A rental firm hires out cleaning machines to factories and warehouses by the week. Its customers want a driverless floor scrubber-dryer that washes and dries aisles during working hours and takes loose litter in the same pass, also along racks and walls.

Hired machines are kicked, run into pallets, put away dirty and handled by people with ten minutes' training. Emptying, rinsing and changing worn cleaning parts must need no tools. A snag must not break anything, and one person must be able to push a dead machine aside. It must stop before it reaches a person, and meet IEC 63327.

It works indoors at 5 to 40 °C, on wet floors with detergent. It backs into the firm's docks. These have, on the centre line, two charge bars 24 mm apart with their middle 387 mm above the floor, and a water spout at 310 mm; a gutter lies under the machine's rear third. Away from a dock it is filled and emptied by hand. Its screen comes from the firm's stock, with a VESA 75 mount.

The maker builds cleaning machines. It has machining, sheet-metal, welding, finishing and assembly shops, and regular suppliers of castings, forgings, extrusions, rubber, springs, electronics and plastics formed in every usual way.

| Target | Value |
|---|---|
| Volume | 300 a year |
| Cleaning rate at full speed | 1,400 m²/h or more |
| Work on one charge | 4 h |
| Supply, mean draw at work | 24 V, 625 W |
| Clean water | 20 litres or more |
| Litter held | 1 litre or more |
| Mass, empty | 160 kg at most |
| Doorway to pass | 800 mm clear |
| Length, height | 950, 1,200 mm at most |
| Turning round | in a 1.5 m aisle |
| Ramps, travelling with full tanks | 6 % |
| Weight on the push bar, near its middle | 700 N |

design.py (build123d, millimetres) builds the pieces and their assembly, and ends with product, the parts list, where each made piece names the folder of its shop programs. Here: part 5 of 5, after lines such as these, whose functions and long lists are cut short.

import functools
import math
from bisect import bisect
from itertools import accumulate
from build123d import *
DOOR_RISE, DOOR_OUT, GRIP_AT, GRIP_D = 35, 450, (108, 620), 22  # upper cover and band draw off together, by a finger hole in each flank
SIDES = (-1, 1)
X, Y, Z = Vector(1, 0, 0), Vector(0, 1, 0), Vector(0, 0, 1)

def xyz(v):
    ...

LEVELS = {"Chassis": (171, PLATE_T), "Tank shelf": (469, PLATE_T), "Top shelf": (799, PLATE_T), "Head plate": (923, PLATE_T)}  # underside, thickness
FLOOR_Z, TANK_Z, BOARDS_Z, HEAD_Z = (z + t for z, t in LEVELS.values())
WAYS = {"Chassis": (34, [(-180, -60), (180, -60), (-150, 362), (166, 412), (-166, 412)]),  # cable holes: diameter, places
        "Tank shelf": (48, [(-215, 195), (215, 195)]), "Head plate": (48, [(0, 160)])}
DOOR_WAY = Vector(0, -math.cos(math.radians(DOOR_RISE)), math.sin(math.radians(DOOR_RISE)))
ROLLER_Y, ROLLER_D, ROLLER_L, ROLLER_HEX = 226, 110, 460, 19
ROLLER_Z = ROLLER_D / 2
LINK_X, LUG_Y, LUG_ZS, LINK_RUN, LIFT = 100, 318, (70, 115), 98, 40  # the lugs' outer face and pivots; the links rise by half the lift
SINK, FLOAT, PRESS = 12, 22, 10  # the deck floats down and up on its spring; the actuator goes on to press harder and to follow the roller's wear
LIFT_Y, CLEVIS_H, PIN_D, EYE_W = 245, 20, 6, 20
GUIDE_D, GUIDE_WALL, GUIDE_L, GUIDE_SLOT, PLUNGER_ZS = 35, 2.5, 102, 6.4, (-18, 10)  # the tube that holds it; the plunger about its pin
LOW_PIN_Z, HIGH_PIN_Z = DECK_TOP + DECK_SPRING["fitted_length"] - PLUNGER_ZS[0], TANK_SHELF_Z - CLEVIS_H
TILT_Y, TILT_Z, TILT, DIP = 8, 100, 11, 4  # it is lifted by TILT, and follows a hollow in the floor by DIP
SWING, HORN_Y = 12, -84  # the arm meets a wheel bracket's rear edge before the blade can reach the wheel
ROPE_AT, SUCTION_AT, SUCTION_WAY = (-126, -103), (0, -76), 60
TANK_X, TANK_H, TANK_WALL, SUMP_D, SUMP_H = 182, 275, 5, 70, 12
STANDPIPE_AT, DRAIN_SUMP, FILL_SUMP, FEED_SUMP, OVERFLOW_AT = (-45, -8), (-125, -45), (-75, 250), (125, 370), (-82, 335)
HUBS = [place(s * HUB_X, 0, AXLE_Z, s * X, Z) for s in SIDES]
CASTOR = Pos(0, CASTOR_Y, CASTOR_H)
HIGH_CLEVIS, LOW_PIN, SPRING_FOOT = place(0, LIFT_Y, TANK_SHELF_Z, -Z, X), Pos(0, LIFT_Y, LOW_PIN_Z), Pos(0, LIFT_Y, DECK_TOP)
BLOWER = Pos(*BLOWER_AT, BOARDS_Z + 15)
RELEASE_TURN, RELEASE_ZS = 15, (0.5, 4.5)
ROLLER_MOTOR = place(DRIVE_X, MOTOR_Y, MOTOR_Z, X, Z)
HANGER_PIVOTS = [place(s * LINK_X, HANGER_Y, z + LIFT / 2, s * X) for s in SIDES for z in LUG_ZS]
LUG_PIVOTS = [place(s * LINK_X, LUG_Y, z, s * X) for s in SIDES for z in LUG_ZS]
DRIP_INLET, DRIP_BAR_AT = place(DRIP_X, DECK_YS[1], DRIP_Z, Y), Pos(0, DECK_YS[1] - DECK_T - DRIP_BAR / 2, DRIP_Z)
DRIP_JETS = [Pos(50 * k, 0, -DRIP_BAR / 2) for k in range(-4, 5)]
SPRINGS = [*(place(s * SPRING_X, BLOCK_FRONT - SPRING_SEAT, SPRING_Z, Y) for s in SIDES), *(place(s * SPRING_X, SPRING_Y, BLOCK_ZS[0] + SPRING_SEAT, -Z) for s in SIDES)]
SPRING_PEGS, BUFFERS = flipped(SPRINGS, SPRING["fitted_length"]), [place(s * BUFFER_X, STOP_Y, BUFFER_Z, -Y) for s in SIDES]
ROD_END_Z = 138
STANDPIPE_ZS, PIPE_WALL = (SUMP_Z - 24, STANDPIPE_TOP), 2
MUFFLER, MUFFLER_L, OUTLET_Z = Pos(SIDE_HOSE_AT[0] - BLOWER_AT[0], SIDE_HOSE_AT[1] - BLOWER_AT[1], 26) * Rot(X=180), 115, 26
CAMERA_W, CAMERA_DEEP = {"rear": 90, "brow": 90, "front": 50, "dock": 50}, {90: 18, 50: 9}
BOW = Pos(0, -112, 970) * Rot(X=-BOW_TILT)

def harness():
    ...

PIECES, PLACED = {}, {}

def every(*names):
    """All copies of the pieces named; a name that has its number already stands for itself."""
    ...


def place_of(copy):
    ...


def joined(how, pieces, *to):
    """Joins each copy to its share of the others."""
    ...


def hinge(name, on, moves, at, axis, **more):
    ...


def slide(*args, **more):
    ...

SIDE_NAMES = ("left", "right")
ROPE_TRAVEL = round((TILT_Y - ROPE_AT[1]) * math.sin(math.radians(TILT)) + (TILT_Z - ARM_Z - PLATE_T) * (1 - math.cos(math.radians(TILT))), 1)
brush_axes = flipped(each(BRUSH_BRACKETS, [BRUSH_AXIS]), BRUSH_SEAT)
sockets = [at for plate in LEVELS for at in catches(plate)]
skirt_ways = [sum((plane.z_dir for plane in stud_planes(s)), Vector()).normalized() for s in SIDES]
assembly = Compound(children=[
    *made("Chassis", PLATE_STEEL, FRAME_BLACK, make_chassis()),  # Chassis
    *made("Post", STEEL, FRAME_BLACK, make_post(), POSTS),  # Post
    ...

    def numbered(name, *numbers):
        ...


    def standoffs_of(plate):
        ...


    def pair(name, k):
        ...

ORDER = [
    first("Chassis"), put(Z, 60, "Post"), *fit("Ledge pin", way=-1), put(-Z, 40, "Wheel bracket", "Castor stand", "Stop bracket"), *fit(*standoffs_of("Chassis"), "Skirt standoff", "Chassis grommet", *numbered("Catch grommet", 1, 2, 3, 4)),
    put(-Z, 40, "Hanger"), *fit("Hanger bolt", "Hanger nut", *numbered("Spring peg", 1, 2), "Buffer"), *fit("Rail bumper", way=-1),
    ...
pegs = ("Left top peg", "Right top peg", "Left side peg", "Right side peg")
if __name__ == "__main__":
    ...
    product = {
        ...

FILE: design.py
        "bodies": {
            "frame": ["Chassis-1"],
            **{f"{name} wheel": [f"Hub wheel-{k}"] for k, name in enumerate(SIDE_NAMES, 1)},
            **{f"{name} brake lever": [f"Brake lever-{k}"] for k, name in enumerate(SIDE_NAMES, 1)},
            "castor fork": every("Castor fork"), "castor wheel": every("Castor wheel"),
            **{f"{name} brush": [f"{piece}-{k}" for piece in ("Brush shaft", "Side brush")] for k, name in enumerate(SIDE_NAMES, 1)},
            **{f"link {k}": [f"Link-{k}", *numbered("Pivot bush", 2 * k - 1, 2 * k)] for k in range(1, 5)},
            "deck": every("Deck hood", "Deck cheek", "Deck shroud", "Deck lug", "Drip bar", "Drip cap", "Drip nipple", "Idler plate", "Drive plate", "Plate bolt", "Bearing housing", "Housing screw", "Outer ring", "Circlip",
                          "Roller motor", "Motor screw", "Belt", "Belt cover", "Belt cover screw", "Debris box", "Box end", "Box front", "Box screw", "Idler screw", "Spring guide",
                          "Deck flap", "Flap strip", "Flap screw",
                          *numbered("Shoulder screw", 5, 6, 7, 8), *numbered("Pivot nut", 5, 6, 7, 8)),
            "roller": every("Roller", "Idler stub", "Drive dog", "Inner ring", "Spacer", "Idler clip", "Roller pulley", "Set screw-2"),
            "motor shaft": every("Motor shaft", "Motor pulley", "Set screw-1"),
            "deck actuator": every("Deck actuator"), "deck rod": every("Deck rod"), "plunger": every("Plunger", "Float pin", "Pin clip-2"),
            "swing block": every("Swing block", "Swing bush", *numbered("Shoulder screw", 9, 10)),
            "squeegee": every("Squeegee arm", *numbered("Pivot bush", 9, 10), *numbered("Spring peg", 3, 4), "Squeegee bar", "Rear blade", "Front blade", "Front strap", "Long strap", "Short strap", "Strap latch", "Front strap screw",
                              "Rear strap screw", "Left end clamp", "Right end clamp", "Wing screw", "Suction cap", "Suction cap screw", "Outrigger", "Outrigger bolt", "Support fork", "Lock nut", "Dome nut", "Wing knob"),
            **{f"{name} support wheel": [f"Support wheel-{k}"] for k, name in enumerate(SIDE_NAMES, 1)},
            "squeegee rod": every("Squeegee rod"),
            "door": every("Upper cover", "Band", *pegs, "Dock pod", "Dock pane", "Small camera-1", *numbered("Camera screw", 3, 4)),
            **{f"{name} skirt": every(f"{name.title()} skirt", *pair("Skirt stud", k), *pair("Stud screw", k), f"Splash strip-{k}", f"Skirt rail-{k}", *pair("Splash screw", k))
               for k, name in enumerate(SIDE_NAMES, 1)},
        },
        "joins": [
            # MIG on the frame, TIG on the stainless deck, spot welds on the straps, spin welds on the tanks
            *joined("weld", "Chassis", "Post", "Wheel bracket", "Castor stand", "Stop bracket"), *joined("weld", "Debris box", "Box end", "Box front"),
            *joined("weld", "Deck hood", "Deck cheek", "Deck lug", "Drip bar", "Spring guide"), *joined("weld", "Deck shroud", "Deck cheek"), *joined("weld", "Drip bar", "Drip cap", "Drip nipple"),
            *joined("weld", "Strap latch", "Long strap", "Short strap"), *joined("weld", "Head plate", "Handle seat", "Handle rib"), *joined("weld", "Handle seat", "Handle rib"),
            *joined("weld", "Recovery tank", "Standpipe-1", "Drain fitting", "Float valve", "Clean-out ring"), *joined("weld", "Clean tank", "Standpipe-2", "Water fitting", "Filler elbow"),
            *(join for plate in LEVELS for join in joined("press", plate, *standoffs_of(plate))), *joined("press", "Chassis", "Skirt standoff"), *joined("press", "Top shelf", "Board standoff"),
            *joined("press", "Ledge pin", "Post"), *joined("press", "Post cap", "Short lid post", "Long lid post"), *joined("snap", "Hose grommet", "Chassis"), *joined("snap", "Catch grommet", "Chassis", "Chassis", "Tank shelf", "Top shelf"),
            *joined("glue", "Strap pad", "Battery strap"), *joined("glue", "Rail bumper", "Chassis"), *joined("snap", "Side brush", "Brush shaft"),
            *(join for plate in WAYS for join in joined("snap", f"{plate} grommet", plate)),
            *joined("press", "Outer ring", "Bearing housing"), *joined("press", "Inner ring", "Idler stub", "Drive dog"), *joined("snap", "Circlip", "Bearing housing"),
            *joined("press", "Pivot bush", "Link", "Squeegee arm"), *joined("press", "Swing bush", "Swing block"),
            *joined("press", "Tank insert", "Recovery tank"), *joined("press", "Probe seal", "Recovery tank", "Clean tank"), *joined("press", "Level sensor", "Probe seal"),
            *joined("rests", "Basket", "Standpipe-1"),
            *joined("press", "Blower sleeve", "Float valve", "Blower"), *joined("clamp", "Hose clip", "Blower sleeve"),
            *joined("press", "Sonar sleeve", "Lower cover", "Front shell"), *joined("press", "Sonar", "Sonar sleeve"),
            *joined("glue", "Handle dowel", "Left handle", "Right handle"), *joined("glue", "Lid", "Screen tray", "Lid seal"), *joined("glue", "Front skirt", "Light strip", "Safety edge"),
            *joined("glue", "Upper cover", "Band", *pegs[2:]), *joined("glue", "Band", *pegs[:2]),
            *joined("glue", "Mask", "Front pod", "Brow pod"), *joined("glue", "Dock pod", "Upper cover"), *joined("glue", "Port", "Lower cover"),
            *(join for name in CAMERA_W for join in joined("glue", f"{name.title()} pane", f"{name.title()} pod")),
        ],
        "joints": [
            *(hinge(f"{name} wheel", "frame", f"{name} wheel", hub.position, -X) for name, hub in zip(SIDE_NAMES, HUBS)),
            *(hinge(f"{name} brake release", "frame", f"{name} brake lever", hub.position, -X, range=[0, RELEASE_TURN], holds_by=[f"Brake lever-{k}", f"Hub stator-{k}"])
              for k, (name, hub) in enumerate(zip(SIDE_NAMES, HUBS), 1)),
            hinge("castor swivel", "frame", "castor fork", CASTOR.position, Z, holds_by="load"),
            hinge("castor wheel", "castor fork", "castor wheel", place_of("Castor wheel-1").position, -X),
            *(hinge(f"{name} brush", "frame", f"{name} brush", at.position, Plane(at).z_dir * -s) for name, at, s in zip(SIDE_NAMES, brush_axes, SIDES)),
            hinge("actuator pin", "frame", "deck actuator", (0, LIFT_Y, HIGH_PIN_Z), X),
            slide("deck lift", "deck actuator", "deck rod", LOW_PIN.position, Z, range=[-PRESS, SINK + LIFT], after={"deck float": -SINK}),
            *(hinge(f"link {k}", "frame", f"link {k}", at.position, -X) for k, at in enumerate(HANGER_PIVOTS, 1)),
            hinge("deck pivot", "link 1", "deck", LUG_PIVOTS[0].position, X),
            slide("deck float", "deck", "plunger", LOW_PIN.position, -Z, range=[-SINK, FLOAT], after={"deck lift": SINK}),
            hinge("roller", "deck", "roller", (0, ROLLER_Y, ROLLER_Z), X),
            hinge("motor shaft", "deck", "motor shaft", ROLLER_MOTOR.position, X),
            hinge("squeegee swing", "frame", "swing block", (0, 0, TILT_Z), Z, range=[-SWING, SWING]),
            hinge("squeegee tilt", "swing block", "squeegee", (0, TILT_Y, TILT_Z), -X, range=[-DIP, TILT]),
            slide("squeegee lift", "frame", "squeegee rod", (*ROPE_AT, ROD_END_Z), Z, range=[-DIP * ROPE_TRAVEL / TILT, ROPE_TRAVEL]),
            *(hinge(f"{name} support wheel", "squeegee", f"{name} support wheel", at.position, -X) for name, at in zip(SIDE_NAMES, PLACED["Support wheel"])),
            slide("door", "frame", "door", sockets[-1].position, DOOR_WAY, range=[0, DOOR_OUT], comes_out=True, holds_by=["Right top peg-1", "Catch grommet-8"]),
            *(slide(f"{name} skirt", "frame", f"{name} skirt", sockets[2 * k].position, skirt_ways[k], range=[0, 60], comes_out=True, holds_by=[f"Skirt stud-{2 * k + 1}", f"Catch grommet-{2 * k + 1}"])
              for k, name in enumerate(SIDE_NAMES)),
        ],
        "loops": [*({"between": [f"link {k}", "deck"], "at": xyz(LUG_PIVOTS[k - 1].position), "axis": [1, 0, 0]} for k in (2, 3, 4)),
                  {"between": ["deck rod", "plunger"], "at": [0, LIFT_Y, LOW_PIN_Z], "axis": [1, 0, 0]}],
        "couples": [{"follows": "motor shaft", "drive": "roller", "between": ["Motor pulley-1", "Roller pulley-1"], "belt": "Belt-1"},
                    # At work the rod is right out and the rope slack, so that the squeegee floats
                    {"follows": "squeegee tilt", "drive": "squeegee lift", "ratio": TILT / ROPE_TRAVEL, "cable": True}],
        "stops": [*({"joint": "squeegee swing", "at": s * SWING, "between": ["Squeegee arm-1", f"Wheel bracket-{k}"]} for k, s in enumerate(SIDES, 1)),
                  *({"joint": "deck float", "at": end, "between": ["Float pin-1", "Spring guide-1"]} for end in (-SINK, FLOAT)),
                  {"joint": "door", "at": 0, "between": ["Right top peg-1", "Catch grommet-8"]},
                  *({"joint": f"{name} skirt", "at": 0, "between": [f"Skirt stud-{2 * k + 1}", f"Catch grommet-{2 * k + 1}"]} for k, name in enumerate(SIDE_NAMES))],
        "bends": [*([f"Buffer-{k}", "Swing block-1"] for k in (1, 2)), *map(list, zip(every("Catch grommet"), every("Skirt stud", *pegs[2:], *pegs[:2])))],
        "springs": [*({"copy": f"Squeegee spring-{k}", "from": ["swing block", xyz(a.position)], "to": ["frame" if k <= 2 else "squeegee", xyz(b.position)]}
                      for k, (a, b) in enumerate(zip(SPRINGS, SPRING_PEGS), 1)),
                    {"copy": "Deck spring-1", "from": ["deck", xyz(SPRING_FOOT.position)], "to": ["plunger", [0, LIFT_Y, LOW_PIN_Z + PLUNGER_ZS[0]]]}],
        "drives": [
            *({"joint": f"{name} wheel", "by": [f"Hub stator-{k}", f"Hub wheel-{k}"], "rated": 10, "peak": 23, "speed": 696, "brake": True} for k, name in enumerate(SIDE_NAMES, 1)),
            *({"joint": f"{name} brush", "by": [f"Brush motor-{k}", f"Brush shaft-{k}"], "rated": 1, "peak": 2.5, "speed": 600} for k, name in enumerate(SIDE_NAMES, 1)),
            {"joint": "roller", "by": ["Roller motor-1", "Motor shaft-1"], "rated": 5.8, "peak": 11.5, "speed": 3600},
            {"joint": "deck lift", "by": ["Deck actuator-1", "Deck rod-1"], "rated": 500, "peak": 600, "speed": 10, "brake": True},
            {"joint": "squeegee lift", "by": ["Squeegee actuator-1", "Squeegee rod-1"], "rated": 200, "peak": 250, "speed": 5, "brake": True},
        ],
        "tools": [{"on": "Tank shelf-1", "at": [0, 180, TANK_Z + TANK_H / 2], "payload_kg": 42}],  # the water of both tanks, as one load
        "rolls": {"along": [0, 1, 0], "wheels": [["left wheel", "Hub wheel-1"], ["right wheel", "Hub wheel-2"], ["castor wheel", "Castor wheel-1"],
                                                 ["left support wheel", "Support wheel-1"], ["right support wheel", "Support wheel-2"]]},
        # Rails. Battery: 24 V 100 Ah, 29.2 V when full; its plus goes through the isolator to the 60 A fuse. The dock charges it with 30 A through the two contacts,
        #   which its BMS keeps dead until it has docked. The BMS counts all charge in and out, and reports state of charge, cells and faults on a CAN lead of its own to the computer.
        #   Drives: 24 V behind the 100 A contactor, plus and minus in 10 mm2 to the servo drive, and on from its terminals in 6 mm2 to the fuse block; 51 A with all at their rating.
        #     The block feeds the roller driver through 30 A and two cores of 4 mm2, and the blower through 20 A and two cores of 2.5 mm2.
        #   Logic: 24 V from the 15 A branch fuse through the board's 10 A fuse and the key switch, each lead two cores of 1.25 mm2. The board makes 12 V 5 A
        #     (computer, screen, sonars), and from that 5 V 1 A. The safety relay and, through it, the scanner run on this rail.
        #   Auxiliary: the logic rail through an 8 A contact of the safety relay and a 7.5 A fuse, for the board's motor and valve outputs; each switch has a resettable fuse.
        # Hub motors, 10 A rated and 25 A peak, with their encoders, brakes and release switches: the servo drive's two channels, an 8 mm hybrid cable each through the shaft.
        # Roller motor, 20 A and 40 A peak, and its Hall sensors: the roller driver, 10 mm cable; 600 rpm to sweep and scrub, down to 180 to scrub only. Blower, 11 A: its own driver.
        # Side brushes (1 A each), pump (1 A), dosing valve, light strip: low-side switches of the board; deck actuator (2 A): an H-bridge of the board, and its
        #   potentiometer an input; front sonars and safety edge: inputs. All by the 10 mm front trunk and the front box.
        # Fill and drain valves: low-side switches; squeegee actuator (1 A): the second H-bridge; rear sonars' distances: inputs. All by the 8 mm rear trunk and the rear box.
        # Level probes: inputs of the board, which stops pump and dosing valve before the dirty tank's float seats. The scanner's data, four cameras, screen and speaker: ports of the computer.
        # CAN runs from the computer to the board, the servo drive, the safety relay, the roller driver and the blower, a 4 mm lead from each to the next.
        # The safety relay has two circuits.
        #   Emergency, latched: the stop button or the safety edge takes the servo drive's torque off and drops the contactor and the auxiliary rail, and the brakes close.
        #     The start button resets it, if the contactor's mirror contact has closed.
        #   Protective, self-restarting: the scanner's two safety outputs, or in reverse the rear sonars' switching outputs (a lead of their own from the rear box), order a safe stop.
        #     The drive brakes, and then its torque is taken off; the contactor stays in. The robot may turn or back away, and goes on by itself 2 s after the field is clear.
        # The relay reads both wheels' encoders by a lead from the servo drive, and by another selects the scanner's field for that speed. With 0.1 s of delay and 1.67 m/s2 on a wet floor:
        #   1 m/s stops in 400 mm, field 600; 0.5 m/s in 125 mm, field 300; 0.2 m/s in 32 mm, field 120.
        #   Down a 6 % ramp the robot keeps to 0.5 m/s, and stops in 166 mm.
        #   Nearer a wall it creeps at 0.06 m/s with the field muted: it stops in 7 mm, after 3 mm of the edge's switching travel, and the edge gives 11.
        # The rear has no edge. The robot reverses only at 0.06 m/s, with deck and squeegee raised, and the relay then sets the drive's safe torque limit to 4 N m a wheel, a push of 97 N.
        #   The rear sonars stop it 300 mm from a leg; they are muted for the last 300 mm to the dock, where that limit alone protects.
        # To push the robot, with or without power, lift the brake lever behind each wheel; the deck's spring lets the roller skid.
        # Lugs, cable ties, the rope's ferrules and the clamps on the hoses' ends are not drawn
        "cables": harness(),
        "order": ORDER,
        "show": [
            {"move": {"deck lift": SINK + LIFT, "deck float": -SINK, "squeegee lift": ROPE_TRAVEL}, "seconds": 1}, {"light": True, "seconds": 0.3},
            {"move": {"deck lift": 0, "deck float": 0, "squeegee lift": 0}, "seconds": 1},
            {"move": {"roll": 700, "roller": 5400, "left brush": 900, "right brush": 900, "squeegee swing": SWING}, "seconds": 1.5, "steady": True},
            {"move": {"roll": 1400, "roller": 10800, "left brush": 1800, "right brush": 1800, "squeegee swing": -SWING}, "seconds": 1.5, "steady": True},
            {"move": {"roll": 1600, "roller": 12600, "left brush": 2160, "right brush": 2160, "squeegee swing": 0}, "seconds": 0.7},
        ],
        "spec": {"grams": 140000, "size": [672, 817, 1036], "volts": 24, "watts": 625, "run_hours": 4, "mates": [["Screen tray-1", "VESA 75"]],
                 "loads": [{"on": f"{name.title()} handle-1", "newtons": 350, "way": [0, 0, -1], "at": xyz((BOW * Pos(X=s * 40)).position)} for name, s in zip(SIDE_NAMES, SIDES)],
                 "flows": [{"of": "air", "in": [*STANDPIPE_AT, STANDPIPE_ZS[0] + 3], "out": xyz((BLOWER * MUFFLER * Pos(Z=MUFFLER_L - 3)).position), "bore": 6},
                           {"of": "water", "in": xyz((DRIP_INLET * Pos(Z=22)).position), "out": xyz((DRIP_BAR_AT * DRIP_JETS[0] * Pos(Z=0.5)).position), "bore": 1}]},
    }
